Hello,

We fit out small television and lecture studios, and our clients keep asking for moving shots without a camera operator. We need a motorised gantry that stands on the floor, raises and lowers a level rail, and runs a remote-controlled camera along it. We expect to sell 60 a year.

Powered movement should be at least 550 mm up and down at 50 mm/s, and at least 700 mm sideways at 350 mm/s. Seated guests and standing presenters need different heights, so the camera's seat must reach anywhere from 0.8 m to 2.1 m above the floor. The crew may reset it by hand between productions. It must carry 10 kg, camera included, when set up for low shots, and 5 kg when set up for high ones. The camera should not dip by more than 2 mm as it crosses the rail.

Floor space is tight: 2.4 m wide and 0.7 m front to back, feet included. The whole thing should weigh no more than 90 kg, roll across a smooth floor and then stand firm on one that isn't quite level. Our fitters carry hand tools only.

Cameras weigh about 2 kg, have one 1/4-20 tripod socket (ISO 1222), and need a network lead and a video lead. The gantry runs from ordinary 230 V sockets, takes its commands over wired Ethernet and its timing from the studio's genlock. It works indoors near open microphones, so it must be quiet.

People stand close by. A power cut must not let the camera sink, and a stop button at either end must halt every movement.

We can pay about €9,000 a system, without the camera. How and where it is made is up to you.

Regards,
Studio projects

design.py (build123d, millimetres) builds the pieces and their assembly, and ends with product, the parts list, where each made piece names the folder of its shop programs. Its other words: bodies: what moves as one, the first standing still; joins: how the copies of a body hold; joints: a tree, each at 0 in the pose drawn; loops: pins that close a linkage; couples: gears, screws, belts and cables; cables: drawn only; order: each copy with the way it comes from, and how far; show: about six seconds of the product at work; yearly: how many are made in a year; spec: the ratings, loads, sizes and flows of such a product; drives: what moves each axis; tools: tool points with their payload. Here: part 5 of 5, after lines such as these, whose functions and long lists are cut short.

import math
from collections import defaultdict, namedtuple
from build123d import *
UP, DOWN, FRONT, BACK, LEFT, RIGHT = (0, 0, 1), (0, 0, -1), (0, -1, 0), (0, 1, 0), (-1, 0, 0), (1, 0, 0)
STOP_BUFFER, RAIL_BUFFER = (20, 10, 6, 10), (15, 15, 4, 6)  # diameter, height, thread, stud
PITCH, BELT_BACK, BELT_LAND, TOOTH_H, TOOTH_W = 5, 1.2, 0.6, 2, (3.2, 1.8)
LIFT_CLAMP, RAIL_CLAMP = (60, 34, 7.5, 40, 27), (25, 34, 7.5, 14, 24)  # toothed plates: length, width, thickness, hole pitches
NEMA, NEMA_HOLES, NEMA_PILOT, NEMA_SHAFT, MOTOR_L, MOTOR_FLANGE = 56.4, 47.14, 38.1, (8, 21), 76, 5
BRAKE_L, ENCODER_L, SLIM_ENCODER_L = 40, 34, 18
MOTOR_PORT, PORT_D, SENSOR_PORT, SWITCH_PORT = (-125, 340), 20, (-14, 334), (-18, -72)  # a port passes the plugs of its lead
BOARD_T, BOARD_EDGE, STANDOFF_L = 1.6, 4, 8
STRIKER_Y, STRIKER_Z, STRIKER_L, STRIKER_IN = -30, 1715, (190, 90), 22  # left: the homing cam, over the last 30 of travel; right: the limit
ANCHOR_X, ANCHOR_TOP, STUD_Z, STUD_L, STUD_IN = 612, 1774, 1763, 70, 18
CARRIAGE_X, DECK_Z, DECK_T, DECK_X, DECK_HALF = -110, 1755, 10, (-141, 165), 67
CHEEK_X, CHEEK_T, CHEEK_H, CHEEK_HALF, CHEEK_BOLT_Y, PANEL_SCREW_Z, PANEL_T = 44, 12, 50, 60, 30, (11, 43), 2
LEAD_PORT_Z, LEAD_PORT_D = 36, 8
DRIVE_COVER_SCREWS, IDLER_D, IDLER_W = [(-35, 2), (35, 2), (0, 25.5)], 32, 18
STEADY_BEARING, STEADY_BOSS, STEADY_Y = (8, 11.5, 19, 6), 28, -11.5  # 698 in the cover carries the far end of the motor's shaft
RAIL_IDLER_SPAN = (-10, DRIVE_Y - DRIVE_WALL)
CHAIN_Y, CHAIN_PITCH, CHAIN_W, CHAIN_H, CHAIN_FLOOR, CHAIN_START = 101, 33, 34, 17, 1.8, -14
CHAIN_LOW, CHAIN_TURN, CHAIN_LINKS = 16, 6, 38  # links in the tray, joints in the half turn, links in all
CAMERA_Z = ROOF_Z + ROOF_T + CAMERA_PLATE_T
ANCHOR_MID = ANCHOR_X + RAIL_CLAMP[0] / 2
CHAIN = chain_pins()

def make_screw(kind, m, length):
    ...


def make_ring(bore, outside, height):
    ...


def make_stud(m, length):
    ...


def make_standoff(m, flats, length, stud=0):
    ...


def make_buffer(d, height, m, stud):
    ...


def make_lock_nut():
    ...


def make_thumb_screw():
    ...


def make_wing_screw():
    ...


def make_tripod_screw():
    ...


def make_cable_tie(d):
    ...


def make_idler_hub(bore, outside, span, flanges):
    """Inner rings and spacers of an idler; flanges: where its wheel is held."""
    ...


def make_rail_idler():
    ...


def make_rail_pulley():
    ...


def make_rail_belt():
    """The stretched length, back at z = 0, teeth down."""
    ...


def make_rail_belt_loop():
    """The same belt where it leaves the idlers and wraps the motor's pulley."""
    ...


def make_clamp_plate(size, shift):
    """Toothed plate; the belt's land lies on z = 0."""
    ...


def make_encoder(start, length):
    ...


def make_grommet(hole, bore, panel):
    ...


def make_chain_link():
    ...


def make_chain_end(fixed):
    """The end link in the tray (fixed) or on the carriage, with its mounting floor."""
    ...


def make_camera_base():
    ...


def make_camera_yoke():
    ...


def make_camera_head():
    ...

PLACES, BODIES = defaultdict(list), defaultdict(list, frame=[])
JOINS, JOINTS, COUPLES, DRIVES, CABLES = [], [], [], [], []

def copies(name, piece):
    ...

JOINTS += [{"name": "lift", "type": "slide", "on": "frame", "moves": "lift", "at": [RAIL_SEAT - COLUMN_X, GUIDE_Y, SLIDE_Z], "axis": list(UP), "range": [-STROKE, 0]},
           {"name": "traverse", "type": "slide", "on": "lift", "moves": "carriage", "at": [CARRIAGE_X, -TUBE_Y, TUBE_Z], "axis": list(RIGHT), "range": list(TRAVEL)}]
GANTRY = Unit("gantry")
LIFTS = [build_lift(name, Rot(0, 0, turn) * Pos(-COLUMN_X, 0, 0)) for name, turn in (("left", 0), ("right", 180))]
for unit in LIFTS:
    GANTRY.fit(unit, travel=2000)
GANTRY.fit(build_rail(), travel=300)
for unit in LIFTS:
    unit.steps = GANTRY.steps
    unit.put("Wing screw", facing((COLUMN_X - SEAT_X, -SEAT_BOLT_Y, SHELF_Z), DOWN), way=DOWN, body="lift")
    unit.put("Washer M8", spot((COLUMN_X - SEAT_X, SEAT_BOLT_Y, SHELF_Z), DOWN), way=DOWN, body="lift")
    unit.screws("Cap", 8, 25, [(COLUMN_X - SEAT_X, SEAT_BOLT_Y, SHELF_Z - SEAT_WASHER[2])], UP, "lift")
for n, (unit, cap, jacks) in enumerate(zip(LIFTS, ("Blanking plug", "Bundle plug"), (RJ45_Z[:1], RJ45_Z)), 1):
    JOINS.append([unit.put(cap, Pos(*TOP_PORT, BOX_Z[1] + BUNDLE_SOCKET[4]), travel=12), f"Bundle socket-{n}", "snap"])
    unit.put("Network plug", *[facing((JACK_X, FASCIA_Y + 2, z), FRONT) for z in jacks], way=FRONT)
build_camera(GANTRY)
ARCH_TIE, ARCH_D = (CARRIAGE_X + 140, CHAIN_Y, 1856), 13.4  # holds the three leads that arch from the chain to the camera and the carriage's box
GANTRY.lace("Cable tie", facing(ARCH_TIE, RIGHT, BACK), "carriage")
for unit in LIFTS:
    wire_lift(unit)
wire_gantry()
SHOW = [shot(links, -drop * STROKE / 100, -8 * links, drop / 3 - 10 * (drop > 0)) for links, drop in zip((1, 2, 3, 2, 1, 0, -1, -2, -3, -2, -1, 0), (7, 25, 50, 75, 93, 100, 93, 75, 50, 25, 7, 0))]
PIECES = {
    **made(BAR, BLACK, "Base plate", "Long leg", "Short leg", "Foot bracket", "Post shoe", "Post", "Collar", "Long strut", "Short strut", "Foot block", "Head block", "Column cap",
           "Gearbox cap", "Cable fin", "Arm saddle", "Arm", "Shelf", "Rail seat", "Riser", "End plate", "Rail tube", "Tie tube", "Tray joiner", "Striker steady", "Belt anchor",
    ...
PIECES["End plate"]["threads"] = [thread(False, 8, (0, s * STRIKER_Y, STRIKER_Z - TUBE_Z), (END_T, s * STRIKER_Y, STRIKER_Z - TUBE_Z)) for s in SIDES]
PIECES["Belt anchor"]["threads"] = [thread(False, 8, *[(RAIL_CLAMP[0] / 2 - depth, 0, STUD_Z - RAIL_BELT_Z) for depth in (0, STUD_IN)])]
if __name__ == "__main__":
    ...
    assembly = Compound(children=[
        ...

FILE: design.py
        *copies("Rail encoder", make_encoder(MOTOR_L, SLIM_ENCODER_L)),  # Rail encoder
        *copies("Rail pulley", make_rail_pulley()),  # Rail pulley
        *copies("Rail idler", make_rail_idler()),  # Rail idler
        *copies("Rail idler hub", make_idler_hub(5.05, 8, RAIL_IDLER_SPAN, IDLER_W / 2)),  # Rail idler hub
        *copies("Lock nut M5", make_lock_nut()),  # Lock nut M5
        *copies("Steady bearing outer", make_ring(STEADY_BEARING[1] + 0.1, *STEADY_BEARING[2:])),  # Steady bearing outer
        *copies("Steady bearing inner", make_ring(*STEADY_BEARING[:2], STEADY_BEARING[3])),  # Steady bearing inner
        *copies("Rail belt loop", make_rail_belt_loop()),  # Rail belt loop
        *copies("Rail buffer", make_buffer(*RAIL_BUFFER)),  # Rail buffer
        *copies("Deck standoff", make_standoff(3, 5.5, STANDOFF_L, 6)),  # Deck standoff
        *copies("Panel grommet", make_grommet(PORT_D, 6.5, PANEL_T)),  # Panel grommet
        *copies("Cheek grommet", make_grommet(PORT_D, 6.5, CHEEK_T)),  # Cheek grommet
        *copies("Lead grommet", make_grommet(LEAD_PORT_D, 5, PANEL_T)),  # Lead grommet
        *copies("Homing rod", make_stud(8, STRIKER_L[0])),  # Homing rod
        *copies("Rail belt clamp", make_clamp_plate(RAIL_CLAMP, -ANCHOR_MID % PITCH)),  # Rail belt clamp
        *copies("Limit rod", make_stud(8, STRIKER_L[1])),  # Limit rod
        *copies("Rail belt", make_rail_belt()),  # Rail belt
        *copies("Tension stud", make_stud(8, STUD_L)),  # Tension stud
        *copies("Chain link", make_chain_link()),  # Chain link
        *copies("Chain end", make_chain_end(False)),  # Chain end
        *copies("Wing screw", make_wing_screw()),  # Wing screw
        *copies("Camera base", make_camera_base()),  # Camera base
        *copies("Camera yoke", make_camera_yoke()),  # Camera yoke
        *copies("Camera head", make_camera_head()),  # Camera head
        *copies("Tripod screw", make_tripod_screw()),  # Tripod screw
        *copies("Thumb screw", make_thumb_screw()),  # Thumb screw
        *copies("Cable tie", make_cable_tie(ARCH_D)),  # Cable tie
        *copies("Button screw M3x5", make_screw("Button", 3, 5)),  # Button screw M3x5
        *copies("Button screw M3x8", make_screw("Button", 3, 8)),  # Button screw M3x8
        *copies("Button screw M3x16", make_screw("Button", 3, 16)),  # Button screw M3x16
        *copies("Button screw M4x6", make_screw("Button", 4, 6)),  # Button screw M4x6
        *copies("Button screw M4x8", make_screw("Button", 4, 8)),  # Button screw M4x8
        *copies("Button screw M4x10", make_screw("Button", 4, 10)),  # Button screw M4x10
        *copies("Button screw M4x12", make_screw("Button", 4, 12)),  # Button screw M4x12
        *copies("Button screw M4x20", make_screw("Button", 4, 20)),  # Button screw M4x20
        *copies("Button screw M5x45", make_screw("Button", 5, 45)),  # Button screw M5x45
        *copies("Button screw M6x12", make_screw("Button", 6, 12)),  # Button screw M6x12
        *copies("Button screw M6x16", make_screw("Button", 6, 16)),  # Button screw M6x16
        *copies("Button screw M6x30", make_screw("Button", 6, 30)),  # Button screw M6x30
        *copies("Button screw M8x25", make_screw("Button", 8, 25)),  # Button screw M8x25
        *copies("Button screw M8x30", make_screw("Button", 8, 30)),  # Button screw M8x30
        *copies("Button screw M8x35", make_screw("Button", 8, 35)),  # Button screw M8x35
        *copies("Cap screw M4x30", make_screw("Cap", 4, 30)),  # Cap screw M4x30
        *copies("Cap screw M4x35", make_screw("Cap", 4, 35)),  # Cap screw M4x35
        *copies("Cap screw M5x16", make_screw("Cap", 5, 16)),  # Cap screw M5x16
        *copies("Cap screw M5x20", make_screw("Cap", 5, 20)),  # Cap screw M5x20
        *copies("Cap screw M5x35", make_screw("Cap", 5, 35)),  # Cap screw M5x35
        *copies("Cap screw M5x45", make_screw("Cap", 5, 45)),  # Cap screw M5x45
        *copies("Cap screw M5x50", make_screw("Cap", 5, 50)),  # Cap screw M5x50
        *copies("Cap screw M6x16", make_screw("Cap", 6, 16)),  # Cap screw M6x16
        *copies("Cap screw M6x20", make_screw("Cap", 6, 20)),  # Cap screw M6x20
        *copies("Cap screw M6x25", make_screw("Cap", 6, 25)),  # Cap screw M6x25
        *copies("Cap screw M6x30", make_screw("Cap", 6, 30)),  # Cap screw M6x30
        *copies("Cap screw M6x35", make_screw("Cap", 6, 35)),  # Cap screw M6x35
        *copies("Cap screw M8x25", make_screw("Cap", 8, 25)),  # Cap screw M8x25
        *copies("Countersunk screw M4x10", make_screw("Countersunk", 4, 10)),  # Countersunk screw M4x10
        *copies("Countersunk screw M5x12", make_screw("Countersunk", 5, 12)),  # Countersunk screw M5x12
        *copies("Countersunk screw M5x16", make_screw("Countersunk", 5, 16)),  # Countersunk screw M5x16
        *copies("Countersunk screw M5x25", make_screw("Countersunk", 5, 25)),  # Countersunk screw M5x25
        *copies("Countersunk screw M6x16", make_screw("Countersunk", 6, 16)),  # Countersunk screw M6x16
        *copies("Countersunk screw M6x20", make_screw("Countersunk", 6, 20)),  # Countersunk screw M6x20
        *copies("Countersunk screw M6x25", make_screw("Countersunk", 6, 25)),  # Countersunk screw M6x25
        *copies("Set screw M4x5", make_screw("Set", 4, 5)),  # Set screw M4x5
        *copies("Set screw M6x6", make_screw("Set", 6, 6)),  # Set screw M6x6
    ])

product = {
    "name": "Rail lift gantry",
    "yearly": 60,
    "pieces": PIECES,
    "bodies": dict(BODIES),
    "joins": JOINS,
    "joints": JOINTS,
    "loops": [{"between": [f"link {CHAIN_LINKS}", "carriage"], "at": [CHAIN[-1][0], CHAIN_Y, CHAIN[-1][1]], "axis": list(BACK)}],
    "couples": COUPLES,
    "drives": DRIVES,
    "tools": [{"on": "Camera plate-1", "at": [CARRIAGE_X, 0, CAMERA_Z], "payload_kg": 10}],
    "cables": CABLES,
    "order": GANTRY.steps,
    "show": SHOW,
    "spec": {"grams": 69000, "volts": 230, "watts": 300},
}
